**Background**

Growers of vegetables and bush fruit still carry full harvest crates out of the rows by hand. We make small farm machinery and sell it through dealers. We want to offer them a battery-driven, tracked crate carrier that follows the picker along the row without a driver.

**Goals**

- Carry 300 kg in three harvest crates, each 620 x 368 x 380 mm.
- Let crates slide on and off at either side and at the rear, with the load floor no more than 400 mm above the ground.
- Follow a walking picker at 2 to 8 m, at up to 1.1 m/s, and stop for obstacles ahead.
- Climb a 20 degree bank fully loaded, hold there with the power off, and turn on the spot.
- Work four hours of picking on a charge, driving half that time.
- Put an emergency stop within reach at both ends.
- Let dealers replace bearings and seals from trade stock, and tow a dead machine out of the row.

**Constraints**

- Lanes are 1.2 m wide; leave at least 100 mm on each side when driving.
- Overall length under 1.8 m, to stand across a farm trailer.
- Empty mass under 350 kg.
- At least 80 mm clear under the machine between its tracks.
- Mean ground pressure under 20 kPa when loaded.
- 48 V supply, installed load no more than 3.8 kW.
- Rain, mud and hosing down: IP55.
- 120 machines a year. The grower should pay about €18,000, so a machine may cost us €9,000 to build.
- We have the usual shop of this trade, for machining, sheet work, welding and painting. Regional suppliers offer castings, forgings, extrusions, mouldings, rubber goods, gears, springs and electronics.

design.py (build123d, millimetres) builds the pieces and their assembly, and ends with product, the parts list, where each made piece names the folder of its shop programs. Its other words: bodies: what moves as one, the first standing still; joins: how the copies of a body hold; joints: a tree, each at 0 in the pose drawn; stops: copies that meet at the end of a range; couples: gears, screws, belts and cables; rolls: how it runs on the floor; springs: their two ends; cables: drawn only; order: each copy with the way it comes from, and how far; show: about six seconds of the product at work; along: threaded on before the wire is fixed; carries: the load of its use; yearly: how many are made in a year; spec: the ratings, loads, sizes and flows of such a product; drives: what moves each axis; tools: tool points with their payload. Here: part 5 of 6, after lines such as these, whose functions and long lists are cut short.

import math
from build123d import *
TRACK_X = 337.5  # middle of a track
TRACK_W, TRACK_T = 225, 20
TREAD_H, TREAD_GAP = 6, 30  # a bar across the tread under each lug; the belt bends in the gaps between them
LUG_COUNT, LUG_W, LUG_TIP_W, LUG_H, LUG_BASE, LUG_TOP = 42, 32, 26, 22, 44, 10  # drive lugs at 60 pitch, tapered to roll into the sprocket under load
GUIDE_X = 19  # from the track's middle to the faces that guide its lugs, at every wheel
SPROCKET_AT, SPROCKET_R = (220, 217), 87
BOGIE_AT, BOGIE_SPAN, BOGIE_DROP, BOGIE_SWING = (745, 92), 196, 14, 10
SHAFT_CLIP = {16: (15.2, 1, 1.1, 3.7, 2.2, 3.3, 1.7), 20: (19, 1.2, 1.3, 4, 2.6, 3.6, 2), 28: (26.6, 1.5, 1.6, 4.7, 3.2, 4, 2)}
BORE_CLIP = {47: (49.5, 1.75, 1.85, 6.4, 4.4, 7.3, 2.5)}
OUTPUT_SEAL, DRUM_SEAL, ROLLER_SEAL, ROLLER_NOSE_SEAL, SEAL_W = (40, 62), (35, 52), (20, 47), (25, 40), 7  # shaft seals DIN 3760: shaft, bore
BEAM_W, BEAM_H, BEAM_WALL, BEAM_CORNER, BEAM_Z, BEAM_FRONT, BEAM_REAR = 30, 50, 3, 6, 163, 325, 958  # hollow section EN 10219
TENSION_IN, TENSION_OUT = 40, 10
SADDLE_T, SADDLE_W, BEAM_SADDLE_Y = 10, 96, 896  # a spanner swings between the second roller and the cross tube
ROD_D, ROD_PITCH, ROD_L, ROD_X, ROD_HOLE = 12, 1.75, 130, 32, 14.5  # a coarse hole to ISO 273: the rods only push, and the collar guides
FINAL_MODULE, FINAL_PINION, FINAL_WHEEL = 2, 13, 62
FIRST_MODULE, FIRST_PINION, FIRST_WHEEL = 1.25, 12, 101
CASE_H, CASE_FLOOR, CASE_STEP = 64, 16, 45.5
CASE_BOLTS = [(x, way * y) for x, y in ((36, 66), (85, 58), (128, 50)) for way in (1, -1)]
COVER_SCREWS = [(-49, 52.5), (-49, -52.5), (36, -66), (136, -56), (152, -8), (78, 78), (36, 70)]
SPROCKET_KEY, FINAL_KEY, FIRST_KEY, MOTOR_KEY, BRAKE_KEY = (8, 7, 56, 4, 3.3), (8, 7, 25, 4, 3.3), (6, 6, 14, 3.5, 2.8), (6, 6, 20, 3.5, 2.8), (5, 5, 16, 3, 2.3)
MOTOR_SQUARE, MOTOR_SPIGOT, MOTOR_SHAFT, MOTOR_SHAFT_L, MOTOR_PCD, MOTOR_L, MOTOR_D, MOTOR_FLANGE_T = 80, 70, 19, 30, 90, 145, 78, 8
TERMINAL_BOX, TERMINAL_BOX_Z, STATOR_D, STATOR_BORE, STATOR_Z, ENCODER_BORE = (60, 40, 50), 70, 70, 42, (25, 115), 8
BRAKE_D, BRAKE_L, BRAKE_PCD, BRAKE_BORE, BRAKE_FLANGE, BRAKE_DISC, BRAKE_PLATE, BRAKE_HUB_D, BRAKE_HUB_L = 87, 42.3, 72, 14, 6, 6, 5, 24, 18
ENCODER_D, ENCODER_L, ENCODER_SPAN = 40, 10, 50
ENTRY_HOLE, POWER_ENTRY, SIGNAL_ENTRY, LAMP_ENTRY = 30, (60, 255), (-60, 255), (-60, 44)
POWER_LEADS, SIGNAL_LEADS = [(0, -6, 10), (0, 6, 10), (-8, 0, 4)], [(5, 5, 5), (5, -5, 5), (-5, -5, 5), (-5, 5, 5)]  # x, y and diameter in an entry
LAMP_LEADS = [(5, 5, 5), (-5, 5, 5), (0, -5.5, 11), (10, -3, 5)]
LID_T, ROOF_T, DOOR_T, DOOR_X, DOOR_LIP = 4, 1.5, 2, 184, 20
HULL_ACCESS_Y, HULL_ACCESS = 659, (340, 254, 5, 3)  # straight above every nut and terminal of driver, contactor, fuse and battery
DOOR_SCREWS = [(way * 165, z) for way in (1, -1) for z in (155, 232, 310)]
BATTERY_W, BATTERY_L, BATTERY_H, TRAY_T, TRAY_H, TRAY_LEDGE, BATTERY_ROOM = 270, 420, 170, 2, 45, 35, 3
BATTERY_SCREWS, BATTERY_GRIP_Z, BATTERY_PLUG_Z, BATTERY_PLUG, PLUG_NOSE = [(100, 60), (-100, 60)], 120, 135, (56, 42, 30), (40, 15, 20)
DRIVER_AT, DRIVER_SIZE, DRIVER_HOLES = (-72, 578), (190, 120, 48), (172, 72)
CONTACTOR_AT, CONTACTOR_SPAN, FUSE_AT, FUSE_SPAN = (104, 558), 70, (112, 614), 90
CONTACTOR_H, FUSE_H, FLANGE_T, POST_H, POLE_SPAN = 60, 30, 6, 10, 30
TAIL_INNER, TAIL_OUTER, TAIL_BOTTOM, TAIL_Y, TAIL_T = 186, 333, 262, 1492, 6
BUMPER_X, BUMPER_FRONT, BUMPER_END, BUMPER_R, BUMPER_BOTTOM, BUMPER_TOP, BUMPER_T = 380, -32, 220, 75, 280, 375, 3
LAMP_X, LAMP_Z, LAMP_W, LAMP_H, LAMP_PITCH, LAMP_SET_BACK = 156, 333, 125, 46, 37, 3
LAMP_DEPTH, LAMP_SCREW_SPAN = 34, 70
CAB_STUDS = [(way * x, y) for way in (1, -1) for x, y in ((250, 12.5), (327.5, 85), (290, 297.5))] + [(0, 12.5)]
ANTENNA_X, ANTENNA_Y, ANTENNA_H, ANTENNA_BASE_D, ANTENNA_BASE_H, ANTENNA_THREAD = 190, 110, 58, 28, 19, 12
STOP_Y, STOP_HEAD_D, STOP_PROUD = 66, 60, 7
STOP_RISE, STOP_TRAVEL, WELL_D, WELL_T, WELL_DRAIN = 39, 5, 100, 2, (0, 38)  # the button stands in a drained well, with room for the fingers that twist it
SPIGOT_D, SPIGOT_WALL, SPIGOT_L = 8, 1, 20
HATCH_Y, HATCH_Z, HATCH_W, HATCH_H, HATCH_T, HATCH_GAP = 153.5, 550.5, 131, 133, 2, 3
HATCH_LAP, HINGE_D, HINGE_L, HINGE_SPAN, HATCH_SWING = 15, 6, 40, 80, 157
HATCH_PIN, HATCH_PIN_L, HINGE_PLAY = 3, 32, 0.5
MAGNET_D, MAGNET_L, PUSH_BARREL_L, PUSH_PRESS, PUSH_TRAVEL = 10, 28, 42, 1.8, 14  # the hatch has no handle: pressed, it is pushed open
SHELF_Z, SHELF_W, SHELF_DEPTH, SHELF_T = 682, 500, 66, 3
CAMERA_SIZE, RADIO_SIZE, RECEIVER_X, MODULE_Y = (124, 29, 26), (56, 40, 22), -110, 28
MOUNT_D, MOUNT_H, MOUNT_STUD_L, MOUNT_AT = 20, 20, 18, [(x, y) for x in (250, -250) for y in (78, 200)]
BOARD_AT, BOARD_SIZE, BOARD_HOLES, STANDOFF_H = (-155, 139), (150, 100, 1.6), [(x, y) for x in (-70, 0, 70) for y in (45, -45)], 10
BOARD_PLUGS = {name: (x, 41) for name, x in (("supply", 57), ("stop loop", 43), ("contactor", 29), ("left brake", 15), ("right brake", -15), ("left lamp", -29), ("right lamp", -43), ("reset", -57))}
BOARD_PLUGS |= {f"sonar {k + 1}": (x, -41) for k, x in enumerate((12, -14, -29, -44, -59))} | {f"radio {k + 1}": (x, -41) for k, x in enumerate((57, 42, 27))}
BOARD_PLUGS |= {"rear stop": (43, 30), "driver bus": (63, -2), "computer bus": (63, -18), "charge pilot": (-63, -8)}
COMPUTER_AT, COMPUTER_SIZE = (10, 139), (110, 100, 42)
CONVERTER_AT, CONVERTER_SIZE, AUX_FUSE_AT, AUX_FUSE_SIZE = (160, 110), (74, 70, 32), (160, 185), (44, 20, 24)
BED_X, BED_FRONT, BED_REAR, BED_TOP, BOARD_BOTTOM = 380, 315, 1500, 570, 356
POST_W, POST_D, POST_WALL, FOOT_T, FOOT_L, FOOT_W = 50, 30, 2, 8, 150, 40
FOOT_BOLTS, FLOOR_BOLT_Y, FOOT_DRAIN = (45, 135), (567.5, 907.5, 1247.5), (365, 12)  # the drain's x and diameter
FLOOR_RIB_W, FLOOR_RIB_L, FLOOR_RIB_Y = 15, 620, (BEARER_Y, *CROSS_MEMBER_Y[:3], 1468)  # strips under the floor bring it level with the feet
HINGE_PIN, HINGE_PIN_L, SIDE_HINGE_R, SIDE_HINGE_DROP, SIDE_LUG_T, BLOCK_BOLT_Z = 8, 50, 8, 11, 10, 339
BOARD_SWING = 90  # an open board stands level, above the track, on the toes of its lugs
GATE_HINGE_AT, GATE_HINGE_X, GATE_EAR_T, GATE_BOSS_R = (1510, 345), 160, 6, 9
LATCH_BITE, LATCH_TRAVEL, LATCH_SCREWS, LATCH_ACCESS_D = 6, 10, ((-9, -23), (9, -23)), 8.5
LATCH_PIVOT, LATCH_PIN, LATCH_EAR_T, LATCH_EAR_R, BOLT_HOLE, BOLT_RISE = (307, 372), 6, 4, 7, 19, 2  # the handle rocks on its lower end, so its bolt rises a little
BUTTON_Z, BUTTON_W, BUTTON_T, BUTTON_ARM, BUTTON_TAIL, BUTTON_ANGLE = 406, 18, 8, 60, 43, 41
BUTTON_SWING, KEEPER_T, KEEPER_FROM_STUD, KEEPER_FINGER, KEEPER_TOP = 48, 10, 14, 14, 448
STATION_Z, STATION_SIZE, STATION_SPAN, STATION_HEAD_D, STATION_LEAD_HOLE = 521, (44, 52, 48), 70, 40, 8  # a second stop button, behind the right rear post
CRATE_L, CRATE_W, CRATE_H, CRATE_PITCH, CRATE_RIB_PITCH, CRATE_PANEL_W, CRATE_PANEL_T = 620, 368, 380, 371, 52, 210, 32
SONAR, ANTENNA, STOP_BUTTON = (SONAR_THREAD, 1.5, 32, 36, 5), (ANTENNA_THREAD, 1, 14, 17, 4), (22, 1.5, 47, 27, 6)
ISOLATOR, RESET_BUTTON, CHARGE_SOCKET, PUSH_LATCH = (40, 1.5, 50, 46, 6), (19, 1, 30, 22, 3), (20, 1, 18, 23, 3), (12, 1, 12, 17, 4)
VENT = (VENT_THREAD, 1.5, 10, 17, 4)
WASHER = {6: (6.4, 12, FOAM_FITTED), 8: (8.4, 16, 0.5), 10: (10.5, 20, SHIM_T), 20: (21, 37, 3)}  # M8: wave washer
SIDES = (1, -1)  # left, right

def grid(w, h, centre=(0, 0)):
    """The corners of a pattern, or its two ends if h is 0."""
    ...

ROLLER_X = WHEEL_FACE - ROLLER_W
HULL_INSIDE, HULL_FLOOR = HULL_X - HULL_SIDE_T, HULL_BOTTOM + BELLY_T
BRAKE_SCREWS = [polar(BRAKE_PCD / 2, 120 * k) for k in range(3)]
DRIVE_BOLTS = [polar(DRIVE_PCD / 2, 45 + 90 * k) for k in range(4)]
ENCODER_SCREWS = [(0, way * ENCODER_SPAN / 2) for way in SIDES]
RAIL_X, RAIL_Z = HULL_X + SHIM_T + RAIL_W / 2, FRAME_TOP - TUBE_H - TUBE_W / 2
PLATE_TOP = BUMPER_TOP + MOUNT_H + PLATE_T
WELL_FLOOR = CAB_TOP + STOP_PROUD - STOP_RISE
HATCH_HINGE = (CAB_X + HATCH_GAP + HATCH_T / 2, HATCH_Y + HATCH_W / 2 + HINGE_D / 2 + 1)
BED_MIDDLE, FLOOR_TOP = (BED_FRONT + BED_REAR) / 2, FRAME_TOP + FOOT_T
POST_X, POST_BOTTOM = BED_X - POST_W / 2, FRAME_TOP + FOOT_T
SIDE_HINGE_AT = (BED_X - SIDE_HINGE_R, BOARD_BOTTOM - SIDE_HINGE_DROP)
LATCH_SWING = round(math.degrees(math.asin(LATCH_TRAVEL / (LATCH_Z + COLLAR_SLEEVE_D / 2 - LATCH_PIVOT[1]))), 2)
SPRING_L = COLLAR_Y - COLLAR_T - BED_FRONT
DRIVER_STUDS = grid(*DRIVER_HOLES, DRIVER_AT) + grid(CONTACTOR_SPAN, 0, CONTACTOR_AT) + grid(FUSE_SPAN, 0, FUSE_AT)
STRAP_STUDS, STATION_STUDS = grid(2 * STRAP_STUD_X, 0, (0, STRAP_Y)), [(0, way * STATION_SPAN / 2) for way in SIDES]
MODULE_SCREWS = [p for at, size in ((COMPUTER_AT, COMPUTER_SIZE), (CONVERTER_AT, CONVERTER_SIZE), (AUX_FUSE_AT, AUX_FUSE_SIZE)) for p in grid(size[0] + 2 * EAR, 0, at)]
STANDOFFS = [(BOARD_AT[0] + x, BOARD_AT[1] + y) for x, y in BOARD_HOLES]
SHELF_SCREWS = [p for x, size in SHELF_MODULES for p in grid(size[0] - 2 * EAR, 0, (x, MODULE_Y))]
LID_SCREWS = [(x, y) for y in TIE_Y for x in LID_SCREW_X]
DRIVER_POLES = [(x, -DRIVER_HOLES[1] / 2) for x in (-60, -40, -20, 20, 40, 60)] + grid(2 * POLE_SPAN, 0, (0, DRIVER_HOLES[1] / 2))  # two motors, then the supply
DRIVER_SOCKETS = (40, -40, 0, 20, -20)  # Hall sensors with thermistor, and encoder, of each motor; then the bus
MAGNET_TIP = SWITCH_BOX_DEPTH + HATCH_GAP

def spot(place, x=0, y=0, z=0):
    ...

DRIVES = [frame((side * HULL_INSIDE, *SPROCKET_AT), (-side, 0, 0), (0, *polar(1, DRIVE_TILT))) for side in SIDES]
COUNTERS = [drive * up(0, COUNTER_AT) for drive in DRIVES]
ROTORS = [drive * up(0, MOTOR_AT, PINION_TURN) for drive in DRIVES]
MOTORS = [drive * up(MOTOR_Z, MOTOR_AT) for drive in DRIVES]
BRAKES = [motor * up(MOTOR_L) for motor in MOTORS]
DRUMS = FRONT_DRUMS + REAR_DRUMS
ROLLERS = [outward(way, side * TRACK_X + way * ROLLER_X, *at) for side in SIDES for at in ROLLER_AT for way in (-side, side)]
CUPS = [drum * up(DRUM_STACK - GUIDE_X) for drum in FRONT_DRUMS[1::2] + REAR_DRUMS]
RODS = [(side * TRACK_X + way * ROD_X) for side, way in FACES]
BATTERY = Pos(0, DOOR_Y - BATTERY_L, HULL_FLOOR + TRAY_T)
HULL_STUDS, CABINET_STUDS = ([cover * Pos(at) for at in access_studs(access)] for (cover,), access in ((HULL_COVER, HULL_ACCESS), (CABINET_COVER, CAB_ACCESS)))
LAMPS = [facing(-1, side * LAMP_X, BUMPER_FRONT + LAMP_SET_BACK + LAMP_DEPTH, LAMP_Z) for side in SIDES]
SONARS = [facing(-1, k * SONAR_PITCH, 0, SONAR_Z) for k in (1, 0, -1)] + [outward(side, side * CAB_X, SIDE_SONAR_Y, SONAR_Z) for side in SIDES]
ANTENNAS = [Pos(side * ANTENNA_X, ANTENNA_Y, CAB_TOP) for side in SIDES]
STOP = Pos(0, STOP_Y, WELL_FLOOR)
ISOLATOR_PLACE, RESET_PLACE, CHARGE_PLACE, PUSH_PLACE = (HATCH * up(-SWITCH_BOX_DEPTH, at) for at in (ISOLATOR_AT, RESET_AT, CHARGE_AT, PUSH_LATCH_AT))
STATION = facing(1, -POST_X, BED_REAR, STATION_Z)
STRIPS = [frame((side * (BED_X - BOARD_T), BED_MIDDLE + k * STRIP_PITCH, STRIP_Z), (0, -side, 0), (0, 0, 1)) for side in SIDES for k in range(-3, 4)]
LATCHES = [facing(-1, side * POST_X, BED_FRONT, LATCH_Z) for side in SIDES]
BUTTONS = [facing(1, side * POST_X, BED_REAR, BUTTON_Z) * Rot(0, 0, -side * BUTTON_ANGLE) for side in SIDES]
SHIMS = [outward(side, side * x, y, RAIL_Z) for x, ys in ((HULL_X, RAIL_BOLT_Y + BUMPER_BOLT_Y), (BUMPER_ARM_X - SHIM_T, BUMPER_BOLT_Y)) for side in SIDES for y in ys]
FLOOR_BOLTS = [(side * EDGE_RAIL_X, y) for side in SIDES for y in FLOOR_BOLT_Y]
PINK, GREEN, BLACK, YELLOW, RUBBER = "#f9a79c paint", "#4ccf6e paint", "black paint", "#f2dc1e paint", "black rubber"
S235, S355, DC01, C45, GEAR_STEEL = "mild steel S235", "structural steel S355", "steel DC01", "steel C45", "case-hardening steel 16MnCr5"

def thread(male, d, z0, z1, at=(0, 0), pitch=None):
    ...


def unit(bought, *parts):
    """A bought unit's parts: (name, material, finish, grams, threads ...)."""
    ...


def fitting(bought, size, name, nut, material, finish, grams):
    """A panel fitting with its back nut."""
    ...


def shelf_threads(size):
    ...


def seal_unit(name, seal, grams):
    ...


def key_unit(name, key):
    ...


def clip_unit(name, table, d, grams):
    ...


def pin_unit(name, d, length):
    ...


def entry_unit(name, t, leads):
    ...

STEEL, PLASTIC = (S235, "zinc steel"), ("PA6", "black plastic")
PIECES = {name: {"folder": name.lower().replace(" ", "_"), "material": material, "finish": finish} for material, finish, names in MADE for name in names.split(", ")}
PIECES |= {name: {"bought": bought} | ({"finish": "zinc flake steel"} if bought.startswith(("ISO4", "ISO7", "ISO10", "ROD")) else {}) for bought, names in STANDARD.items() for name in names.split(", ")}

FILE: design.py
for bought in (
    unit(f"endless rubber track {TRACK_W} x 60 x {LUG_COUNT}, steel cords, cross plies, fabric-reinforced lugs, tread bars {TREAD_H} high", ("Track", "rubber", RUBBER, 13000)),
    unit("brushless motor 48 V 1.8 kW, 4500 rpm, 3.8 N m, 9.5 N m peak, flange 80, shaft seal, Hall sensors, winding thermistor, rear shaft",
         ("Motor housing", "aluminium", "black paint", 1150, *[thread(False, 4, MOTOR_L, MOTOR_L - 10, at) for at in BRAKE_SCREWS]),
         ("Motor stator", "electrical steel and copper", "copper", 1800), ("Motor rotor", "steel and magnets", "steel", 1100)),
    unit("spring-applied brake 4 N m, 24 V 20 W, bore 14, 87 x 42.3, with steel friction flange", ("Brake body", *STEEL, 876, *[thread(False, 3, BRAKE_L, BRAKE_L - 8, at) for at in ENCODER_SCREWS]),
         ("Brake plate", S235, "steel", 207), ("Brake rotor", "steel hub, aluminium disc with linings", "black linings", 80)),
    unit("incremental encoder 1024 lines, 5 V, bore 8", ("Encoder body", *PLASTIC, 15), ("Encoder disc", "acetal (POM)", "black plastic", 2)),
    unit("drawn cup needle bearing HK1010, 10 x 14 x 10", ("Pinion bearing", "bearing steel 100Cr6", "steel", 4.1)),
    unit("deep groove ball bearing 6206-2RS, 30 x 62 x 16", ("Output bearing inner ring", "bearing steel 100Cr6", "steel", 60), ("Output bearing outer ring", "bearing steel 100Cr6", "steel", 140)),
    seal_unit("Shaft seal", OUTPUT_SEAL, 27), seal_unit("Drum seal", DRUM_SEAL, 18), seal_unit("Outer roller seal", ROLLER_SEAL, 19), seal_unit("Inner roller seal", ROLLER_NOSE_SEAL, 12),
    unit("flanged sintered bush 16 x 22 x 16, flange 28 x 3", ("Pivot bush", "sintered bronze", "bronze", 24)),
    unit("straight cone-head grease nipple with M6 thread", ("Grease nipple", *STEEL, 3, thread(True, 6, 0, -5.5))),
    key_unit("Sprocket key", SPROCKET_KEY), key_unit("Output gear key", FINAL_KEY), key_unit("First gear key", FIRST_KEY), key_unit("Pinion key", MOTOR_KEY), key_unit("Brake key", BRAKE_KEY),
    clip_unit("Link circlip", SHAFT_CLIP, 16, 0.7), clip_unit("Roller axle circlip", SHAFT_CLIP, 20, 1.3), clip_unit("Output gear circlip", SHAFT_CLIP, 28, 2.9), clip_unit("Roller circlip", BORE_CLIP, 47, 6.5),
    pin_unit("Tensioner stop pin", HINGE_PIN, BEAM_W), pin_unit("Side hinge pin", HINGE_PIN, HINGE_PIN_L), pin_unit("Gate hinge pin", HINGE_PIN, 24), pin_unit("Collar pin", 3, 24), pin_unit("Latch pivot pin", LATCH_PIN, 24),
    *[unit("weld stud M6 x 16, ISO 13918 PT, steel 4.8, copper plated", (name + " stud", S235, "copper", 3, thread(True, 6, 2, 16))) for name in ("Floor", "Station")],
    unit("weld stud M8 x 25, ISO 13918 PT, steel 4.8, copper plated", ("Button stud", S235, "copper", 9, thread(True, 8, 2, 25))),
    *[unit("spacer ring {} x {} x {}, zinc plated".format(*WASHER[6]), (name + " spacer", *STEEL, 1.3)) for name in ("Door", "Lid", "Hull cover", "Cabinet", "Cabinet cover")],
    entry_unit("Lid power entry", LID_T, POWER_LEADS), entry_unit("Lid signal entry", LID_T, SIGNAL_LEADS),
    entry_unit("Deck power entry", BUMPER_T, POWER_LEADS), entry_unit("Deck signal entry", BUMPER_T, SIGNAL_LEADS), entry_unit("Deck lamp entry", BUMPER_T, LAMP_LEADS),
    fitting("screw-in pressure-equalising membrane vent M12 x 1.5, IP67, with sealing ring", VENT, "Membrane vent", "Vent nut", *PLASTIC, 3),
    unit(f"snap-in cable grommet, hole {FOOT_DRAIN[1]}, panel {FOOT_T}, bore 9", ("Foot grommet", "rubber", RUBBER, 1)),
    unit("polyurethane sealant, from the cartridge", ("Slot sealant", "rubber", RUBBER, 5)),
    unit("double-sided acrylic foam tape 12 x 1, from the roll", ("Window tape", "foam", RUBBER, 20)),
    unit("rubber stop buffer 20 x 25, stud M6 cut to 6", ("Gate buffer stud", *STEEL, 6, thread(True, 6, 0, -TAIL_T)), ("Gate buffer", "rubber", RUBBER, 8)),
    unit("rubber buffer mount 20 x 20 M6, stud 18 mm and tapped hole", ("Mount stud", *STEEL, 8.6, thread(True, 6, 0, -MOUNT_STUD_L)), ("Mount rubber", "rubber", RUBBER, 5.6), ("Mount socket", *STEEL, 5.8, thread(False, 6, MOUNT_H, MOUNT_H - 6))),
    unit("brass board pillar M3, 10 high, stud 6", ("Standoff", "brass", "brass", 2.2, thread(True, 3, 0, -6), thread(False, 3, STANDOFF_H, STANDOFF_H - 6))),
    unit("weld-on hinge 6 x 40 for a driven pin 3", ("Hinge pin half", S235, PINK, 7), ("Hinge cup half", S235, PINK, 4)), pin_unit("Hatch hinge pin", HATCH_PIN, HATCH_PIN_L),
    unit("lithium iron phosphate battery 48 V 50 Ah, 150 A peak, with protection board, thermistor and keyed, latching, touch-proof plug, in a set with its charger",
         ("Battery", "steel case", "dark grey paint", 28000, *[thread(False, 8, 0, 0) | {"from": [x, BATTERY_L, z], "to": [x, BATTERY_L - 20, z]} for x, z in BATTERY_SCREWS]), ("Battery plug", *PLASTIC, 130)),
    unit("dual brushless motor driver 48 V, 2 x 45 A, 2 x 75 A peak, CAN with 120 ohm terminator, Hall, thermistor and encoder inputs", ("Motor driver", "aluminium", "aluminium", 1500)),
    unit("DC contactor 150 A with precharge, coil 24 V 6 W", ("Contactor", *PLASTIC, 430)),
    unit("covered fuse holder with bolt-down fuse 125 A 58 V", ("Main fuse", *PLASTIC, 110)),
    unit("covered fuse holder with blade fuse 15 A 58 V", ("Auxiliary fuse", *PLASTIC, 25)),
    unit("DC converter 48 V to 24 V, 8 A, 192 W", ("Converter", "aluminium", "aluminium", 280)),
    unit("fanless embedded computer 24 V 15 W, USB, CAN with 120 ohm terminator", ("Computer", "aluminium", "dark grey paint", 600)),
    unit("stereo depth camera, USB 5 V 3 W", ("Depth camera", "aluminium", "dark grey paint", 120, *shelf_threads(CAMERA_SIZE))),
    unit("ultra-wideband ranging radio, 5 V 1 W, serial, in a set of two with the picker's beacon", ("Ranging radio", *PLASTIC, 40, *shelf_threads(RADIO_SIZE))),
    unit("handset receiver 2.4 GHz, 5 V 0.5 W, serial, in a set with its handset", ("Handset receiver", *PLASTIC, 35, *shelf_threads(RADIO_SIZE))),
    fitting("sealed ultrasonic sensor 40 kHz, M30, 24 V 0.5 W, with trigger input", SONAR, "Ultrasonic sensor", "Sensor nut", *PLASTIC, 45),
    fitting("ultra-wideband stub antenna, bulkhead M12", ANTENNA, "Antenna", "Antenna nut", "brass", "dark grey plastic", 35),
    fitting("emergency stop button 22 mm, 60 mm head, twist release, 2 NC", STOP_BUTTON, "Stop button body", "Stop button nut", *PLASTIC, 42),
    unit("emergency stop button 22 mm, 60 mm head, twist release, 2 NC", ("Stop button head", "PA6", "red plastic", 22)),
    unit("enclosed emergency stop button IP66, 40 mm head, twist release, 2 NC", ("Stop station", "PC", "yellow plastic", 130), ("Station button head", "PA6", "red plastic", 14)),
    fitting("magnetic push latch M12, stroke 14, magnet 15 N", PUSH_LATCH, "Push latch", "Push latch nut", *PLASTIC, 8),
    unit("magnetic push latch M12, stroke 14, magnet 15 N", ("Hatch magnet", "PA6 with neodymium magnet", "black plastic", 4)),
    fitting("battery isolator switch 48 V 200 A, with detents", ISOLATOR, "Isolator body", "Isolator nut", *PLASTIC, 170),
    unit("battery isolator switch 48 V 200 A, with detents", ("Isolator key", "PA6", "red plastic", 14)),
    fitting("sealed panel push button 19 mm, 1 NO, 24 V", RESET_BUTTON, "Reset button", "Reset button nut", "stainless steel 304", "stainless steel", 20),
    fitting("circular charging socket 20 mm, 4 poles, 60 V 15 A", CHARGE_SOCKET, "Charging socket", "Charging socket nut", "zinc", "nickel", 25),
    unit("LED work lamp 24 V 9 W, oval 124 x 45", ("Lamp housing", "aluminium", "aluminium", 230, *[thread(False, 6, 0, 12, at) for at in grid(LAMP_SCREW_SPAN, 0)]), ("Lamp lens", "PC", "clear", 11), ("Lamp emitter", "PC", "white plastic", 1)),
    unit("round red reflector 50, self-adhesive", ("Reflector", "acrylic", "red plastic", 15)),
    unit(f"harvest crate {CRATE_L} x {CRATE_W} x {CRATE_H}", ("Crate", "PP", "#45d068 plastic", 3000)),
):
    PIECES |= bought
for name in ("Link circlip", "Roller axle circlip", "Output gear circlip", "Roller circlip"):
    PIECES[name]["flexible"] = True
PIECES["Crate"]["prop"] = True


# ================================================================ how it moves, holds and goes together
def nth(k, *names, each=1):
    """The copies of these pieces that belong to the k-th (from 0) of several like units."""
    return [f"{name}-{k * each + i + 1}" for name in names for i in range(each)]


def every(count, *names):
    return nth(0, *names, each=count)


def one(name, k=0):
    return f"{name}-{k + 1}"


X, Y, Z = [1, 0, 0], [0, 1, 0], [0, 0, 1]
FRONT, BELOW = [0, -1, 0], [0, 0, -1]
BODIES, JOINS, JOINTS, STOPS, COUPLES, SPRINGS, ORDER = {"frame": []}, [], [], [], [], [], []


def join(kind, first, *others):
    JOINS.extend([first, other, kind] for other in others)


def joint(name, kind, on, parts, at, axis, **more):
    BODIES[name] = parts
    JOINTS.append({"name": name, "type": kind, "on": on, "moves": name, "at": list(at), "axis": axis, **more})


def stop(name, at, *between):
    STOPS.append({"joint": name, "at": at, "between": list(between)})


def put(parts, way=None, travel=60):
    return {"put": [parts] if isinstance(parts, str) else parts, **({"from": way, "travel": travel} if way else {})}


def led(parts, *moves):
    return put(parts) | {"path": list(moves)}


def group(name, *steps):
    ORDER.append({"group": name, "steps": list(steps)})
    return "@" + name


def then(*steps):
    ORDER.extend(steps)


def toward(side):
    return [side, 0, 0]


def bearing(name, k):
    return nth(k, name + " bearing inner ring", name + " bearing outer ring")


def against(way):
    return [-v for v in way]


def drum_on_bearings(name, wheel, k, way):
    """It is packed with grease between its seals."""
    parts = nth(k, "Drum bearing outer ring", "Drum seal", each=2)
    join("press", wheel, *parts)
    return parts, group(name, put(wheel), put(bearing("Drum", 2 * k), against(way)), put(one("Bearing spacer", k), way), put(bearing("Drum", 2 * k + 1), way), put(parts[2], against(way), 20), put(parts[3], way, 20))


def roller_on_bearings(name, wheel, k, way):
    """It is packed with grease; the outer seal follows once it is clipped on its axle."""
    parts = nth(k, "Roller bearing outer ring", each=2) + nth(k, "Inner roller seal", "Outer roller seal")
    join("press", wheel, *parts)
    clip = one("Roller circlip", k)
    return parts + [clip], group(name, put(wheel), put(bearing("Roller", 2 * k), way), put(bearing("Roller", 2 * k + 1), way), put(clip, way, 30), put(parts[2], against(way), 20))


HANDS = list(enumerate(zip(SIDES, ("left", "right"))))

# Welds are MAG fillets, but each stub is butt welded all round, through the cross tube's whole wall, with its plug as the backing.
# The seams of hull, cabinet and switch box are continuous, and the cabinet's outer ones ground flush; the boards' panels are stitch welded.
# Every screw in a tapped hole is set with thread lock, which also seals the holes that lead into the hull.
# ---- Hull
FLOOR_STUDS = every(len(DRIVER_STUDS + STRAP_STUDS), "Floor stud")
join("weld", "Hull belly-1", *every(2, "Hull side", "Cross tube"), "Bulkhead-1", "Battery tray-1", "Hull tie-1", *FLOOR_STUDS)
join("weld", "Hull roof-1", *every(2, "Hull side"), "Hull tie-2", "Bulkhead-1")
join("press", "Hull roof-1", *every(len(HULL_STUDS), "Hull cover stud"))
join("glue", "Battery strap-1", *every(2, "Battery pad"))
join("glue", "Bulkhead-1", "Door gasket-1")
for k, (side, hand) in HANDS:
    join("weld", one("Hull side", k), *every(2, "Hull tie", "Cross tube"), "Bulkhead-1", *nth(k, "Bolt pad", each=5))
    join("weld", "Cross tube-1", one("Front stub", k))
    join("weld", "Cross tube-2", one("Rear stub", k))
hull_sides = [group(f"{hand} hull side", put(one("Hull side", k)), put(nth(k, "Bolt pad", each=5), toward(-side), 20)) for k, (side, hand) in HANDS]
hull_roof = group("hull roof", put("Hull roof-1"), put(every(len(HULL_STUDS), "Hull cover stud"), BELOW, 20))
then(put("Hull belly-1"), put("Battery tray-1", Z, 220), put("Bulkhead-1", Y), put(every(2, "Hull tie"), Z), put(FLOOR_STUDS, Z, 220),
     *[put(hull_sides[k], toward(side)) for k, (side, _) in HANDS], put(hull_roof, Z, 20), put(every(2, "Cross tube"), BELOW),
     *[put(nth(k, "Front stub", "Rear stub"), toward(side)) for k, (side, _) in HANDS])

# ---- Drives: each is built on the bench and lowered into its slot, the left one first. To change one, cabinet and bed are lifted off, each as a whole.
# The gears drop on at 180 C, onto seats chilled to -60 C with dry ice, and the countershaft's upper bearing goes on warm. The case is filled with semi-fluid grease, for life.
# First gear and upper bearing are pressed home while the countershaft stands on an anvil, through the case's floor, so no force passes the lower bearing's balls; the plug follows.
# Cover, housing, hull wall and slot filler meet the case metal on metal, with a liquid gasket that isn't drawn
for k, (side, hand) in HANDS:
    inward, out = toward(-side), toward(side)
    case, cover, housing, shaft, counter, rotor = nth(k, "Gear case", "Gear cover", "Axle housing", "Output shaft", "Countershaft", "Motor rotor")
    joint(f"{hand} sprocket", "hinge", "frame", nth(k, "Sprocket", "Drive hub", "Output shaft", "Seal sleeve", "Sprocket key", "Sprocket washer", "Sprocket nut", "Output gear key", "Output gear", "Output gear circlip")
          + nth(k, "Output bearing inner ring", each=2) + nth(k, "Sprocket bolt", each=len(DRIVE_BOLTS)), (side * TRACK_X, *SPROCKET_AT), X)
    joint(f"{hand} countershaft", "hinge", "frame", nth(k, "Countershaft", "First gear key", "First gear") + nth(k, "Countershaft bearing inner ring", each=2), spot(COUNTERS[k], z=CASE_H / 2), X)
    joint(f"{hand} rotor", "hinge", "frame", nth(k, "Motor rotor", "Motor pinion", "Pinion key", "Pinion set screw", "Brake key", "Brake rotor", "Encoder disc"), spot(MOTORS[k]), X)
    COUPLES += [{"follows": f"{hand} countershaft", "drive": f"{hand} sprocket", "ratio": -FINAL_WHEEL / FINAL_PINION, "between": [counter, one("Output gear", k)]},
                {"follows": f"{hand} rotor", "drive": f"{hand} countershaft", "ratio": -FIRST_WHEEL / FIRST_PINION, "between": nth(k, "Motor pinion", "First gear")}]
    join("press", shaft, *nth(k, "Output bearing inner ring", each=2), one("Output gear", k))
    join("press", housing, one("Shaft seal", k))
    join("press", counter, *nth(k, "Countershaft bearing inner ring", each=2), one("First gear", k))
    join("press", case, one("Pinion bearing", k), *nth(k, "Cover dowel", each=2))
    join("glue", case, one("Case plug", k))
    join("press", rotor, *nth(k, "Encoder disc", "Pinion key", "Brake key"))  # a push-on hub, and keys in P9 keyways
    key_side, pinion_side = ([round(a - b, 3) for a, b in zip((place * Pos(1, 0, 0)).position, place.position)] for place in (DRIVES[k], ROTORS[k]))
    output = group(f"{hand} output", put(housing), put(shaft, out, 180), put(bearing("Output", 2 * k), out, 95), put(bearing("Output", 2 * k + 1), inward), put(one("Shaft seal", k), out, 95),
                   put(one("Seal sleeve", k), out, 95), put(nth(k, "Sprocket key", "Output gear key"), key_side, 20))
    layshaft = group(f"{hand} layshaft", put(counter), put(one("First gear key", k), key_side, 20), put(bearing("Countershaft", 2 * k), out, 20))
    motor = group(f"{hand} motor", put(nth(k, "Motor housing", "Motor stator", "Motor rotor")), put(nth(k, "Pinion key", "Brake key"), pinion_side, 20), put(one("Motor pinion", k), out, 40),
                  put(one("Pinion set screw", k), against(pinion_side), 15))
    drive = group(f"{hand} drive", put(case), put(one("Pinion bearing", k), inward, 40), put(layshaft, inward, 70), put(output, out), put(nth(k, "Housing screw", each=6), out, 25),
                  put(one("Output gear", k), inward, 70), put(one("Output gear circlip", k), inward, 40), put(one("First gear", k), inward, 40), put(bearing("Countershaft", 2 * k + 1), inward, 20),
                  put(one("Case plug", k), out, 20), put(nth(k, "Cover dowel", each=2), inward, 20), put(cover, inward, 30),
                  put(nth(k, "Cover screw", each=len(COVER_SCREWS)), inward, 30), put(motor, inward, 80), put(nth(k, "Motor screw", each=4), inward, 30),
                  put(nth(k, "Brake body", "Brake plate", "Brake rotor"), inward, 70), put(nth(k, "Brake screw", each=3), inward), put(nth(k, "Encoder body", "Encoder disc"), inward, 20),
                  put(nth(k, "Encoder screw", each=2), inward, 20))
    then(put(drive, Z, 220), put(one("Slot filler", k), Z, 110), put(nth(k, "Case bolt with thread lock", each=len(CASE_BOLTS)), out, 30), put(one("Slot sealant", k), out, 10))
    join("glue", one("Slot sealant", k), *nth(k, "Hull side", "Slot filler", "Axle housing"))

# ---- Power electrics, battery and covers: driver, contactor and fuse go in and out through the roof's opening, the battery through the door, under its slack strap
lid = group("lid", put("Hull lid-1"), put(every(1, "Lid power entry", "Lid signal entry"), Z, 10), put("Membrane vent-1", Z, 20), put("Vent nut-1", BELOW, 20))
join("snap", "Hull lid-1", *every(1, "Lid power entry", "Lid signal entry"))
on_floor = zip(every(1, "Motor driver", "Contactor", "Main fuse"), (DRIVER_AT, CONTACTOR_AT, FUSE_AT))
strap = group("strap", put("Battery strap-1"), put(every(2, "Battery pad"), BELOW, 20))
then(*[led(copy, [0, 0, 80], [-x, HULL_ACCESS_Y - y, 0], [0, 0, 150]) for copy, (x, y) in on_floor], put(every(len(DRIVER_STUDS), "Floor stud nut"), Z, 220), put(strap, Z, 220), put(every(1, "Battery", "Battery plug"), Y, 480),
     put("Door gasket-1", Y, 10), put(every(len(DOOR_SCREWS), "Door spacer"), Y, 10), put("Battery door-1", Y, 20), put(every(len(DOOR_SCREWS), "Door screw"), Y, 20),
     put(every(len(BATTERY_SCREWS), "Battery screw"), Y, 30), put(every(len(STRAP_STUDS), "Strap nut"), Z, 220),
     put("Hull cover gasket-1", Z, 20), put(every(len(HULL_STUDS), "Hull cover spacer"), Z, 20), put("Hull cover-1", Z, 20), put(every(len(HULL_STUDS), "Hull cover nut"), Z, 20),
     put("Lid gasket-1", Z, 10), put(every(len(LID_SCREWS), "Lid spacer"), Z, 10), put(lid, Z, 20), put(every(len(LID_SCREWS), "Lid screw"), Z, 20))

# ---- Green frame, with the bed's floor bearer and hinge blocks
for k, (side, hand) in HANDS:
    join("weld", one("Frame rail", k), *every(3, "Cross member"), *nth(k, "Rail sleeve", each=5))
    join("weld", one("Edge rail", k), *every(4, "Cross member"), "Floor bearer-1", *nth(k, "Floor boss", each=7), *nth(k, "Block sleeve", each=8))
    join("weld", "Cross member-4", one("Tail plate", k), *nth(k, "Gate ear", each=2))
    join("glue", one("Tail plate", k), one("Reflector", k))
chassis = group("green frame", put(every(4, "Cross member")), put(every(2, "Frame rail"), BELOW), *[put(one("Edge rail", k), toward(side)) for k, (side, _) in HANDS], put("Floor bearer-1", Z), put(every(2, "Tail plate"), BELOW),
                *[put(nth(k, "Rail sleeve", each=5) + nth(k, "Block sleeve", each=8), toward(side), 30) for k, (side, _) in HANDS], put(every(14, "Floor boss"), Z, 30),
                put(every(4, "Gate ear"), Y), put(every(2, "Gate buffer stud", "Gate buffer"), Y, 30), put(every(2, "Reflector"), Y, 20),
                *[step for k, (side, _) in HANDS for step in (put(nth(k, "Hinge block", each=4), toward(side)), put(nth(k, "Block bolt", each=8), toward(-side), 50))])
shims = every(len(SHIMS), "Shim washer")
then(put(chassis, Z, 100), put(shims[:10], BELOW, 40), *[put(nth(k, "Rail bolt", each=3), toward(side), 50) for k, (side, _) in HANDS])

# ---- Bumper, electronics and cabinet
join("weld", "Deck-1", "Bumper-1", "Deck rib-1", *every(2, "Bumper arm", "Lamp plate"))
join("weld", "Bumper-1", *every(2, "Bumper arm"))
join("weld", "Deck rib-1", *every(2, "Bumper arm"))
join("weld", "Cabinet shell-1", *every(1, "Cabinet brow", "Cabinet roof", "Cabinet base", "Band backing", "Switch box"), *every(2, "Hinge pin half"))
join("weld", "Cabinet roof-1", "Cabinet brow-1", "Cabinet base-1", "Stop well-1")
join("weld", "Well floor-1", "Stop well-1", "Drain spigot-1")
join("weld", "Band backing-1", "Cabinet brow-1", "Camera shelf-1")
join("weld", "Hatch-1", *every(2, "Hinge cup half"))
join("press", "Cabinet base-1", *every(len(CAB_STUDS), "Cabinet stud"))
join("press", "Cabinet roof-1", *every(len(CABINET_STUDS), "Cabinet cover stud"))
join("glue", "Window tape-1", "Band backing-1", "Sensor window-1")
join("glue", "Deck-1", "Deck mat-1")
join("snap", "Deck-1", *every(1, "Deck power entry", "Deck signal entry", "Deck lamp entry"))
for k in range(2):
    join("press", *nth(k, "Hinge pin half", "Hatch hinge pin"))
    join("glue", one("Lamp housing", k), one("Lamp lens", k), *nth(k, "Lamp emitter", each=3))  # the lamp is bought sealed; its emitters sit on a board that isn't drawn
for name, head, body, at, way in (("stop button", "Stop button head-1", "Stop button body-1", spot(STOP, z=STOP_RISE), BELOW),
                                  ("rear stop button", "Station button head-1", "Stop station-1", spot(STATION, z=STATION_SIZE[2] + STOP_RISE), FRONT)):
    joint(name, "slide", "frame", [head], at, way, range=[0, STOP_TRAVEL], holds_by=[head, body])
    for end in (0, STOP_TRAVEL):
        stop(name, end, head, body)
joint("isolator", "hinge", "frame", ["Isolator key-1"], spot(ISOLATOR_PLACE), X, range=[0, 90], holds_by=every(1, "Isolator key", "Isolator body"), after={"hatch": 120})
joint("hatch", "hinge", "frame", ["Hatch-1", *every(2, "Hinge cup half")], (*HATCH_HINGE, HATCH_Z), Z, range=[0, HATCH_SWING], holds_by=["Hatch-1", "Hatch magnet-1"])
stop("hatch", 0, "Hatch-1", "Hatch magnet-1")
joint("push latch", "slide", "frame", ["Hatch magnet-1"], spot(PUSH_PLACE, z=MAGNET_TIP), X, range=[-PUSH_PRESS, PUSH_TRAVEL], holds_by=every(1, "Hatch magnet", "Push latch"), after={"hatch": 120})
for at in (-PUSH_PRESS, PUSH_TRAVEL):
    stop("push latch", at, "Hatch magnet-1", "Push latch-1")
bumper = group("bumper", put("Deck-1"), put("Bumper-1", BELOW, 100), put(every(2, "Bumper arm", "Lamp plate"), BELOW, 100), put("Deck rib-1", BELOW),
               *[put(nth(k, "Lamp housing", "Lamp lens") + nth(k, "Lamp emitter", each=3), FRONT) for k in range(2)], put(every(4, "Lamp screw"), Y, 20),
               put(every(1, "Deck power entry", "Deck signal entry", "Deck lamp entry"), Z, 10), put("Deck mat-1", Z, 10), put(every(len(CAB_STUDS), "Cabinet spacer"), Z, 10),
               put(every(4, "Mount stud", "Mount rubber", "Mount socket"), Z, 30), put(every(4, "Mount nut"), BELOW, 20), put("Membrane vent-2", BELOW, 20), put("Vent nut-2", Z, 20))
electronics = group("electronics", put("Electronics plate-1"), put(every(len(STANDOFFS), "Standoff"), Z, 10), put("Controller board-1", Z, 10), put(every(len(STANDOFFS), "Board screw"), Z, 10),
                    put(every(1, "Computer", "Converter", "Auxiliary fuse"), Z, 20), put(every(len(MODULE_SCREWS), "Module screw"), Z, 15))
backing = group("backing", put("Band backing-1"), put("Camera shelf-1", Y, 250))
roof = group("roof", put("Cabinet roof-1"), put(every(len(CABINET_STUDS), "Cabinet cover stud"), FRONT, 20), put("Stop well-1", BELOW, 20), put("Well floor-1", BELOW, 20), put("Drain spigot-1", BELOW, 10))
base = group("base", put("Cabinet base-1"), put(every(len(CAB_STUDS), "Cabinet stud"), Z, 20))
hatch = group("hatch", put("Hatch-1"), put(every(2, "Hinge cup half"), Y, 10))
cabinet = group("cabinet", put("Cabinet shell-1"), put("Cabinet brow-1", Z), put(backing, Y, 330), put("Switch box-1", toward(-1), 30), put(roof, Z, 410), put(base, BELOW, 20), put(every(2, "Hinge pin half"), X, 20),
                put("Window tape-1", FRONT, 240), put("Sensor window-1", FRONT, 240),
                led(every(1, "Depth camera", "Handset receiver") + every(2, "Ranging radio"), [0, 90, 0], [0, 0, -340]), put(every(len(SHELF_SCREWS), "Shelf screw"), BELOW, 20),
                put(every(3, "Ultrasonic sensor"), FRONT, 40), put(every(3, "Sensor nut"), Y, 40),
                *[step for k, (side, _) in HANDS for step in (put(one("Ultrasonic sensor", 3 + k), toward(side), 40), put(one("Sensor nut", 3 + k), toward(-side), 40))],
                put(every(2, "Antenna"), Z, 20), put(every(2, "Antenna nut"), BELOW, 20), put(every(1, "Stop button body", "Stop button head"), Z, 90), led("Stop button nut-1", [0, 0, -52], [0, 60, 0]),
                put(every(1, "Isolator body", "Isolator key"), X, 110), put(every(1, "Reset button", "Charging socket"), X, 90), put(every(1, "Push latch", "Hatch magnet"), X, 70),
                put(every(1, "Isolator nut", "Reset button nut", "Charging socket nut", "Push latch nut"), toward(-1)), put(hatch, X, 20), put("Hatch hinge pin-1", Z, 40), put("Hatch hinge pin-2", BELOW, 40))
then(put(bumper, Z, 120), put(shims[10:], BELOW, 40), *[put(nth(k, "Bumper bolt", each=2), toward(side), 50) for k, (side, _) in HANDS], put(electronics, Z, 20), put(every(4, "Plate screw"), Z, 15),
     put(cabinet, Z, 120), put(every(len(CAB_STUDS), "Cabinet nut"), BELOW, 20),
     put("Cabinet cover gasket-1", Y, 20), put(every(len(CABINET_STUDS), "Cabinet cover spacer"), Y, 20), put("Cabinet cover-1", Y, 20), put(every(len(CABINET_STUDS), "Cabinet cover nut"), Y, 20))

# ---- Bed
HEAD_STILES, GATE_STILES = nth(2, "Stile", each=2), nth(3, "Stile", each=2) + nth(4, "Stile", each=2)
for rails, stiles, panel in ((every(2, "Headboard rail"), HEAD_STILES, "End panel-1"), (every(2, "Tailgate rail"), GATE_STILES, "End panel-2"),
                             *[(nth(k, "Side rail", each=2), nth(k, "Stile", each=2), one("Side panel", k)) for k in range(2)]):
    for rail in rails:
        join("weld", rail, *stiles, panel)
POST_COPIES, FOOT_COPIES = ["Front post-1", "Front post-2", "Rear post-1", "Stop post-1"], ["Post foot-1", "Mirrored foot-1", "Mirrored foot-2", "Post foot-2"]
for k, (post, foot) in enumerate(zip(POST_COPIES, FOOT_COPIES)):
    join("weld", post, foot, one("Post cap", k), *(every(2, "Headboard rail") + nth(k, "Latch ear", each=2) if k < 2 else nth(k - 2, "Button stud", "Gate keeper", "Gate stop")))
join("weld", "Stop post-1", *every(2, "Station stud"))
join("snap", FOOT_COPIES[3], "Foot grommet-1")
join("weld", "Bed floor-1", *every(2, "Floor runner"), *every(len(FLOOR_RIB_Y), "Floor rib"))
latches = []
for k, (side, hand) in HANDS:
    handle, collar, plate, spring, post = nth(k, "Latch handle", "Latch collar", "Latch plate", "Latch spring", "Front post")
    joint(f"{hand} latch", "hinge", "frame", nth(k, "Latch handle", "Latch bolt", "Latch collar", "Collar pin"), (side * POST_X, *LATCH_PIVOT), X, range=[0, LATCH_SWING])
    stop(f"{hand} latch", 0, collar, post)
    stop(f"{hand} latch", LATCH_SWING, collar, plate)
    SPRINGS.append({"copy": spring, "from": ["frame", spot(LATCHES[k])], "to": [f"{hand} latch", spot(LATCHES[k], z=-SPRING_L)]})
    join("press", one("Collar pin", k), handle, one("Latch bolt", k))
    join("press", one("Latch pivot pin", k), *nth(k, "Latch ear", each=2))
    latches.append(group(f"{hand} latch", put(handle), put(plate, Y), put(spring, Y), put(collar, Y, 40), put(one("Latch bolt", k), Y, 30), put(one("Collar pin", k), toward(side), 30)))
headboard = group("headboard", put(HEAD_STILES), put("Headboard rail-1", BELOW), put("Headboard rail-2", Z), put("End panel-1", Y), *[put(one("Front post", k), toward(side)) for k, (side, _) in HANDS],
                  put(every(2, "Post cap"), Z), put(FOOT_COPIES[:2], BELOW), put(every(4, "Latch ear"), FRONT, 20), *[put(latch, FRONT) for latch in latches], put(every(4, "Latch screw"), Y, 40))
rear_posts = []
for k, (side, hand) in HANDS:
    button, keeper = nth(k, "Turn button", "Gate keeper")
    joint(f"{hand} turn button", "hinge", "frame", [button], spot(BUTTONS[k]), [0, side, 0], range=[0, BUTTON_SWING], holds_by=[one("Wave washer", k), button])
    for at in (0, BUTTON_SWING):
        stop(f"{hand} turn button", at, button, keeper)
    rear_posts.append(group(f"{hand} rear post", put(POST_COPIES[2 + k]), put(one("Post cap", 2 + k), Z), put(FOOT_COPIES[2 + k], BELOW),
                            put(nth(k, "Button stud", "Gate keeper") + every(2 * k, "Station stud"), Y), put(one("Gate stop", k), toward(-side), 20)))
then(led(headboard, [0, 30, 0], [0, 0, 450]), *[put(post, Z) for post in rear_posts], put(every(8, "Foot bolt"), Z, 30),
     put("Foot grommet-1", BELOW, 15), put(every(1, "Stop station", "Station button head"), Y, 30), put(every(2, "Station nut"), Y, 30))
# The floor goes in before the side boards, whose slide strips reach over its edge when they are shut
floor = group("floor", put("Bed floor-1"), put(every(2, "Floor runner") + every(len(FLOOR_RIB_Y), "Floor rib"), BELOW, 20))
then(put(floor, Z, 230), put(every(len(FLOOR_BOLTS), "Floor bolt"), Z, 20))
for k, (side, hand) in HANDS:
    (low, high), ends, lugs, pins = nth(k, "Side rail", each=2), nth(k, "End plate", "Rear end plate"), nth(k, "Side lug", each=4), nth(k, "Side hinge pin", each=4)
    strips = nth(k, "Slide strip", each=len(STRIPS) // 2)
    joint(f"{hand} board", "hinge", "frame", [low, high, one("Side panel", k), *nth(k, "Stile", each=2), *ends, *lugs, *strips], (side * SIDE_HINGE_AT[0], BED_MIDDLE, SIDE_HINGE_AT[1]), [0, side, 0],
          range=[0, BOARD_SWING], after={f"{hand} latch": LATCH_SWING}, holds_by=[one("Latch bolt", k), ends[0]])
    stop(f"{hand} board", 0, one("Side panel", k), FOOT_COPIES[k])
    stop(f"{hand} board", BOARD_SWING, lugs[0], one("Hinge block", 4 * k))
    join("weld", low, *ends, *lugs)
    join("weld", high, *ends)
    join("weld", one("Side panel", k), *strips)
    for block, pin in zip(nth(k, "Hinge block", each=4), pins):
        join("press", block, pin)
    board = group(f"{hand} board", put(nth(k, "Stile", each=2)), put(low, BELOW), put(high, Z), put(one("Side panel", k), toward(-side)), put(strips, toward(-side), 20), put(ends[0], FRONT), put(ends[1], Y), put(lugs, BELOW))
    then(put(board, toward(side)) | {"aside": {copy: [0, -LATCH_TRAVEL, 0] for copy in BODIES[f"{hand} latch"]}},
         put(pins[:2], Y), put(pins[2:], FRONT), put(one("Latch pivot pin", k), toward(side), 30))
    join("weld", "Tailgate rail-1", one("Gate lug", k))
    join("press", one("Gate hinge pin", k), *nth(k, "Gate ear", each=2))
joint("tailgate", "hinge", "frame", [*every(2, "Tailgate rail", "Gate lug"), *GATE_STILES, "End panel-2"], (0, *GATE_HINGE_AT), toward(-1), range=[0, 180],
      after={f"{hand} turn button": BUTTON_ANGLE for _, (_, hand) in HANDS}, holds_by=["Turn button-1", "Stile-9"])
stop("tailgate", 0, "End panel-2", "Gate stop-1")
stop("tailgate", 180, "Stile-9", "Gate buffer-1")
tailgate = group("tailgate", put(GATE_STILES), put("Tailgate rail-1", BELOW), put("Tailgate rail-2", Z), put("End panel-2", FRONT), put(every(2, "Gate lug"), Y))
then(put(tailgate, Y), put(every(2, "Gate hinge pin"), X, 30), put(every(2, "Button washer"), Y, 30),
     *[put(one("Turn button", k), Y, 30) | {"turn": {"at": spot(BUTTONS[k]), "axis": [0, side, 0], "angle": BUTTON_ANGLE}} for k, (side, _) in HANDS], put(every(2, "Wave washer"), Y, 30), put(every(2, "Button nut"), Y, 30))

# ---- Track units. The track's pull keeps the self-locking tension nuts against the beam's lug.
TURN = 360 / ROD_PITCH  # degrees of a tension nut for each millimetre

for k, (side, hand) in HANDS:
    inward, out = toward(-side), toward(side)
    track, sprocket, beam, keel, tube, arm, pin = nth(k, "Track", "Sprocket", "Track beam", "Keel", "Pivot tube", "Tension arm", "Bogie pin")
    eyes, rods, axles, links, bushes = (nth(k, name, each=2) for name in ("Axle eye", "Tension rod", "Roller axle", "Bogie link", "Pivot bush"))
    inner_clips, outer_clips = (nth(2 * k + i, "Link circlip", each=3) for i in range(2))
    join("weld", keel, beam, tube, eyes[0])
    join("weld", beam, one("Beam lug", k))
    join("weld", one("Beam collar", k), beam, keel)
    join("weld", arm, eyes[1], one("Arm lug", k))
    join("press", tube, *bushes)
    for axle in axles:
        join("press", axle, *links)
    join("press", beam, one("Tensioner stop pin", k))
    backed_off = {f"{hand} {face} tension nut": round(TENSION_IN * TURN) for face in ("inner", "outer")}
    joint(f"{hand} tensioner", "slide", "frame", [arm, eyes[1], *rods, *nth(k, "Rod jam nut", each=2), *nth(k, "Arm lug", "Idler axle"), *nth(1 + k, "Seal cup", "Axle nut", each=2),
                                                  *nth(2 + k, "Bearing spacer", each=2), *nth(2 + k, "Drum bearing inner ring", each=4)],
          (side * TRACK_X, BEAM_REAR, BEAM_Z), Y, range=[-TENSION_IN, TENSION_OUT], after=backed_off, holds_by=nth(2 * k, "Tension nut") + nth(k, "Beam lug"))
    stop(f"{hand} tensioner", -TENSION_IN, arm, one("Tensioner stop pin", k))
    stop(f"{hand} tensioner", TENSION_OUT, arm, one("Tensioner stop pin", k))
    joint(f"{hand} bogie", "hinge", "frame", [pin, *axles, *links, *inner_clips, *outer_clips, *nth(k, "Roller axle circlip", each=4), *nth(k, "Roller bearing inner ring", each=8)],
          (side * TRACK_X, *BOGIE_AT), X, range=[-BOGIE_SWING, BOGIE_SWING], holds_by="load")  # it follows the ground
    stop(f"{hand} bogie", -BOGIE_SWING, axles[0], keel)
    stop(f"{hand} bogie", BOGIE_SWING, axles[1], keel)
    wheels, on_axle = {}, {"first": [], "second": []}
    for j, (face, way) in enumerate((("inner", inward), ("outer", out)), 2 * k):
        name = f"{hand} {face} tension nut"
        joint(name, "screw", f"{hand} tensioner", [one("Tension nut", j)], (RODS[j], BEAM_SADDLE_Y, BEAM_Z), Y, pitch=ROD_PITCH, range=[0, backed_off[name]])
        rollers = list(zip(on_axle, (j + 2 * k, j + 2 * k + 2)))
        for place, on, wheel, build, index, places in (("front idler", "frame", one("Front drum", j), drum_on_bearings, j, DRUMS), ("rear idler", f"{hand} tensioner", one("Rear drum", j), drum_on_bearings, 4 + j, DRUMS),
                                                      *[(f"{end} roller", f"{hand} bogie", one("Roller", i), roller_on_bearings, i, ROLLERS) for end, i in rollers]):
            name = f"{hand} {face} {place}"
            parts, wheels[face, place] = build(name, wheel, index, way)
            joint(name, "hinge", on, [wheel, *parts], spot(places[index]), X)
            COUPLES.append({"follows": name, "drive": f"{hand} sprocket", "between": [wheel, sprocket], "belt": track})
        for end, i in rollers:
            joint(f"{hand} {face} {end} guide wheel", "hinge", f"{hand} bogie", [one("Guide wheel", i)], spot(ROLLERS[i], z=GUIDE_X - ROLLER_X), X)
            on_axle[end] += [put(one("Guide wheel", i), way, 110), put(wheels[face, f"{end} roller"], way, 80), put(one("Roller axle circlip", i), way, 40), put(one("Outer roller seal", i), way, 40)]
    roller_pairs = [group(f"{hand} {end} axle", put(axle), *on_axle[end]) for axle, end in zip(axles, on_axle)]
    bogie = group(f"{hand} bogie", put(links[0]), *[put(pair, out, 30) for pair in roller_pairs], put(links[1], out, 20), put(inner_clips[1:], inward, 20), put(outer_clips[1:], out, 20))
    tensioner = group(f"{hand} tensioner", put(arm), put(eyes[1], out), put(one("Arm lug", k), Z), put(rods, FRONT, 20), put(nth(k, "Rod jam nut", each=2), FRONT, 130), put(nth(k, "Tension nut", each=2), FRONT, 70),
                      put(one("Idler axle", k), out, 140), put(wheels["inner", "rear idler"], inward, 85), put(wheels["outer", "rear idler"], out, 85),
                      *[put(one(name, 2 + 2 * k + i), way, 40) for i, way in enumerate((inward, out)) for name in ("Seal cup", "Axle nut")])
    track_unit = group(f"{hand} track unit", put(keel), put(beam, Z), put([eyes[0], tube], out, 120), put(nth(k, "Beam lug", "Beam collar"), Z), put(bushes[0], out, 20), put(bushes[1], inward, 20),
                       put(one("Grease nipple", k), Z, 15), put(tensioner, Y, 140), put(one("Tensioner stop pin", k), out, 40),
                       put(bogie, BELOW, 100), put(pin, out, 240), put(inner_clips[0], inward, 20), put(outer_clips[0], out, 20))
    driver = group(f"{hand} sprocket", put(sprocket), put(one("Drive hub", k), out), put(nth(k, "Sprocket bolt", each=len(DRIVE_BOLTS)), out, 50))
    then(put(wheels["inner", "front idler"], out, 205), put(driver, out, 130), put(one("Sprocket washer", k), out, 40), put(one("Sprocket nut", k), out, 40), put(track_unit, out, 260),
         put(wheels["outer", "front idler"], out, 85), put([one("Seal cup", k), one("Axle washer", k)], out, 40), put([one("Axle nut", k), one("Axle nut", len(CUPS) + k)], out, 40),
         put(track) | {"in_place": "wound"})  # a band with no straight way in: with the tensioner drawn in it is levered onto the rear drums while they turn
join("rests", "Bed floor-1", *every(3, "Crate"))
then(put(every(3, "Crate"), Z, 250))


# ================================================================ wiring
def cable(d, finish, *corners):
    """A lead on the frame that runs straight from corner to corner, and round each on a bend of 3.3 diameters."""
    points = [Vector(*corner) for corner in corners]
    ways = [(b - a).normalized() for a, b in zip(points, points[1:])]
    stations = [(points[0], ways[0])]
    for corner, before, after in zip(points[1:], ways, ways[1:]):
        reach = 3.3 * d * math.tan(math.radians(before.get_angle(after) / 2))
        stations += [(corner - before * reach, before), (corner + after * reach, after)]
    stations.append((points[-1], ways[-1]))
    return {"d": d, "finish": finish, "through": [["frame", [round(v, 1) for v in at], [round(v, 3) for v in way]] for at, way in stations]}


def rise(at, z):
    """From a terminal straight up to that height."""
    return [at, (*at[:2], z)]


def drop(at, z):
    return rise(at, z)[::-1]


def pole(at, offset, height):
    return at[0] + offset[0], at[1] + offset[1], HULL_FLOOR + height + POST_H


def socket(k, z):
    """From that height down into one of the driver's sockets."""
    return drop(pole(DRIVER_AT, (DRIVER_SOCKETS[k], 0), DRIVER_SIZE[2]), z)


def plug(name, z):
    """From that height down into a socket of the controller board."""
    return drop((BOARD_AT[0] + BOARD_PLUGS[name][0], BOARD_AT[1] + BOARD_PLUGS[name][1], PLATE_TOP + STANDOFF_H + BOARD_SIZE[2]), z)


def entry(at, lead, low, high):
    return [(at[0] + lead[0], at[1] + lead[1], z) for z in (low, high)]


def behind(place, fitting, length, x=0, y=0):
    """Straight out of the back of a panel fitting."""
    return [spot(place, x, y, -fitting[2] - out) for out in (0, length)]


def motor_lead(k, x):
    return [spot(MOTORS[k], TERMINAL_BOX[0] + out, 0, TERMINAL_BOX_Z - SIDES[k] * x) for out in (0, 28)]


def axis_lead(k, r, z, length):
    """Out of the rim of a brake or encoder."""
    return [spot(BRAKES[k], r + math.copysign(out, r), 0, z) for out in (0, length)]


def converter_lead(x, way, length):
    return [(CONVERTER_AT[0] + x, CONVERTER_AT[1] + way * (CONVERTER_SIZE[1] / 2 + out), PLATE_TOP + 16) for out in (0, length)]


def computer_lead(x, length):
    return [(COMPUTER_AT[0] + x, COMPUTER_AT[1] - COMPUTER_SIZE[1] / 2 - out, PLATE_TOP + 16) for out in (0, length)]


def shelf_lead(x, size, y):
    return [(x, at, SHELF_Z + size[2] / 2) for at in (MODULE_Y + size[1] / 2, y)]


RED, GREY, LANE_Z = "red rubber", "grey rubber", 318  # the leads pass forward over the left reducer
PLUS, MINUS, AUX_MINUS = (spot(BATTERY, x * BATTERY_PLUG[0] / 2, -2 * BATTERY_PLUG[1] / 3, BATTERY_PLUG_Z + z * BATTERY_PLUG[2] / 2) for x, z in ((1, 0), (-1, 0), (0, 1)))
ENCODER_LEAD_Z, RAIL_LANE_Z = BRAKE_L + ENCODER_L - 3, RAIL_Z + 13  # in a frame rail, a lead lies above the sleeves
FUSE_OUT, FUSE_IN = (pole(FUSE_AT, at, FUSE_H) for at in grid(POLE_SPAN, 0))
CONTACTOR_IN, CONTACTOR_OUT = (pole(CONTACTOR_AT, at, CONTACTOR_H) for at in grid(POLE_SPAN, 0))
*PHASES, DRIVER_PLUS, DRIVER_MINUS = (pole(DRIVER_AT, at, DRIVER_SIZE[2]) for at in DRIVER_POLES)
AUX_IN, AUX_OUT = ((x, y, PLATE_TOP + AUX_FUSE_SIZE[2]) for x, y in grid(20, 0, AUX_FUSE_AT))
CABLES = [
    cable(10, RED, PLUS, *drop(FUSE_IN, PLUS[2])),
    cable(10, RED, *rise(FUSE_OUT, 215), (165, 540, LANE_Z), (165, 249, LANE_Z), *entry(POWER_ENTRY, POWER_LEADS[0], 286, 560), *behind(ISOLATOR_PLACE, ISOLATOR, 150, y=-10)[::-1]),
    cable(10, RED, *rise(CONTACTOR_IN, 240), (150, 475, LANE_Z), (150, 261, LANE_Z), *entry(POWER_ENTRY, POWER_LEADS[1], 280, 580), *behind(ISOLATOR_PLACE, ISOLATOR, 150, y=10)[::-1]),
    cable(10, RED, *rise(CONTACTOR_OUT, 240), *drop(DRIVER_PLUS, 240)),
    cable(10, RUBBER, *rise(DRIVER_MINUS, MINUS[2]), MINUS),
    *[cable(5, "orange rubber", *motor_lead(k, x), *drop(at, 225)) for k in range(2) for x, at in zip((-16, -4, 8), PHASES[3 - 3 * k:])],
    cable(5, GREY, *motor_lead(0, 19), (35, 565, 212), *socket(0, 212)),
    cable(5, GREY, *axis_lead(0, ENCODER_D / 2, ENCODER_LEAD_Z, 70), (-150, 500, 200), (-150, 570, 215), *socket(1, 215)),
    cable(5, GREY, *motor_lead(1, 19), *socket(2, 262)),
    cable(5, GREY, *axis_lead(1, ENCODER_D / 2, ENCODER_LEAD_Z, 50), *socket(3, 275)),
    cable(5, GREY, *socket(4, 300)[::-1], (136, 440, LANE_Z), (136, 276, LANE_Z), (-20, 276, 305), *entry(SIGNAL_ENTRY, SIGNAL_LEADS[0], 305, 455), *plug("driver bus", 455)),
    cable(5, RUBBER, *[(CONTACTOR_AT[0], CONTACTOR_AT[1] - CONTACTOR_SPAN / 2 + 9 - out, HULL_FLOOR + CONTACTOR_H / 2) for out in (0, 30)], (124, 425, LANE_Z), (124, 285, LANE_Z), (-10, 285, 290),
          *entry(SIGNAL_ENTRY, SIGNAL_LEADS[1], 290, 440), *plug("contactor", 440)),
    cable(5, RUBBER, *axis_lead(0, -BRAKE_D / 2, 30, 50), *entry(SIGNAL_ENTRY, SIGNAL_LEADS[2], 260, 470), *plug("left brake", 470)),
    cable(5, RUBBER, *axis_lead(1, -BRAKE_D / 2, 30, 20), *entry(SIGNAL_ENTRY, SIGNAL_LEADS[3], 272, 480), *plug("right brake", 480)),
    cable(4, RUBBER, *rise(AUX_MINUS, LANE_Z), (178, 590, LANE_Z), (178, 225, LANE_Z), (52, 225, 305),
          *entry(POWER_ENTRY, POWER_LEADS[2], 305, 450), (45, 215, 450), (130, 160, 450), *converter_lead(-30, 1, 15)[::-1]),
    cable(4, RED, *behind(ISOLATOR_PLACE, ISOLATOR, 20, 11, 10), *drop(AUX_IN, 480)),
    cable(4, RED, *rise(AUX_OUT, 455), (150, 155, 455), *converter_lead(-10, 1, 18)[::-1]),
    cable(4, RED, *behind(CHARGE_PLACE, CHARGE_SOCKET, 30, -4), (158, 160, 455), *converter_lead(-2, 1, 15)[::-1]),
    cable(4, RUBBER, *behind(CHARGE_PLACE, CHARGE_SOCKET, 60, 4), (137, 160, 490), *converter_lead(-23, 1, 15)[::-1]),
    cable(5, RUBBER, *converter_lead(-25, -1, 20), *computer_lead(40, 34)[::-1]),
    cable(6, RUBBER, *converter_lead(-10, -1, 30), (150, 45, 465), *plug("supply", 465)),
    cable(4, GREY, *[(COMPUTER_AT[0] - COMPUTER_SIZE[0] / 2 - out, 121, PLATE_TOP + 16) for out in (0, 18)], (-63, 121, 445), *plug("computer bus", 445)),
    *[cable(5, RUBBER, spot(LAMPS[k]), spot(LAMPS[k], z=-30), *entry(LAMP_ENTRY, LAMP_LEADS[k], LAMP_Z, z), (-75, 150, z), *plug(f"{hand} lamp", z)) for (k, (_, hand)), z in zip(HANDS, (542, 556))],
    *[cable(4, GREY, *(lead := behind(SONARS[k], SONAR, 22)), (*lead[1][:2], z), (plug(name, z)[0][0], y, z), *plug(name, z))
      for name, k, y, z in (("sonar 1", 3, 62, 482), ("sonar 2", 0, 62, 494), ("sonar 3", 1, 62, 506), ("sonar 4", 2, 62, 470), ("sonar 5", 4, 52, 482))],
    *[cable(4, GREY, *shelf_lead(x, RADIO_SIZE, 130), (x, 130, z), *plug(f"radio {n}", z - 40)) for n, (x, z) in enumerate(((ANTENNA_X, 650), (RECEIVER_X, 620), (-ANTENNA_X, 620)), 1)],
    *[cable(3, RUBBER, *behind(ANTENNAS[k], ANTENNA, 45), *shelf_lead(side * (ANTENNA_X + 15), RADIO_SIZE, 75)[::-1]) for k, side in enumerate(SIDES)],
    cable(5, RUBBER, *shelf_lead(30, CAMERA_SIZE, 92), (30, 92, 600), (25, 68, 540), *computer_lead(15, 21)[::-1]),
    cable(6, "yellow rubber", *[spot(STOP, -STOP_BUTTON[0] / 2 - out, 0, 10 - STOP_BUTTON[2]) for out in (0, 40)], (-60, 150, 700), *plug("stop loop", 600)),
    cable(5, "yellow rubber", spot(STATION), spot(STATION, z=-19), (-FOOT_DRAIN[0], BED_REAR - POST_D / 2, 400), (-FOOT_DRAIN[0], BED_REAR - POST_D / 2, 320), (-RAIL_X, 1300, RAIL_LANE_Z),
          (-RAIL_X, 18, RAIL_LANE_Z), (-160, 18, 318), (-90, 18, 318), *entry(LAMP_ENTRY, LAMP_LEADS[3], 318, 570), *plug("rear stop", 570)),
    cable(4, GREY, *behind(RESET_PLACE, RESET_BUTTON, 30), (-205, 145, 520), *plug("reset", 520)),
    cable(4, GREY, *behind(CHARGE_PLACE, CHARGE_SOCKET, 22, y=-5), (225, 205, 500), (-235, 205, 500), *plug("charge pilot", 500)),
    cable(11, "clear", *rise((WELL_DRAIN[0], STOP_Y + WELL_DRAIN[1], WELL_FLOOR - SPIGOT_L), 640), *entry(LAMP_ENTRY, LAMP_LEADS[2], 358, 580)[::-1]),  # no cable: the well's drain hose, clipped on its spigot
]

SPROCKET_PEAK = 225  # N m

product = {
    "name": "Tracked auto-following farm transporter",
    "yearly": 120,
    "pieces": PIECES,
    "bodies": BODIES,
    "joins": JOINS,
    "joints": JOINTS,
    "stops": STOPS,
    "couples": COUPLES,
    "springs": SPRINGS,
    "rolls": {"along": FRONT, "wheels": []},
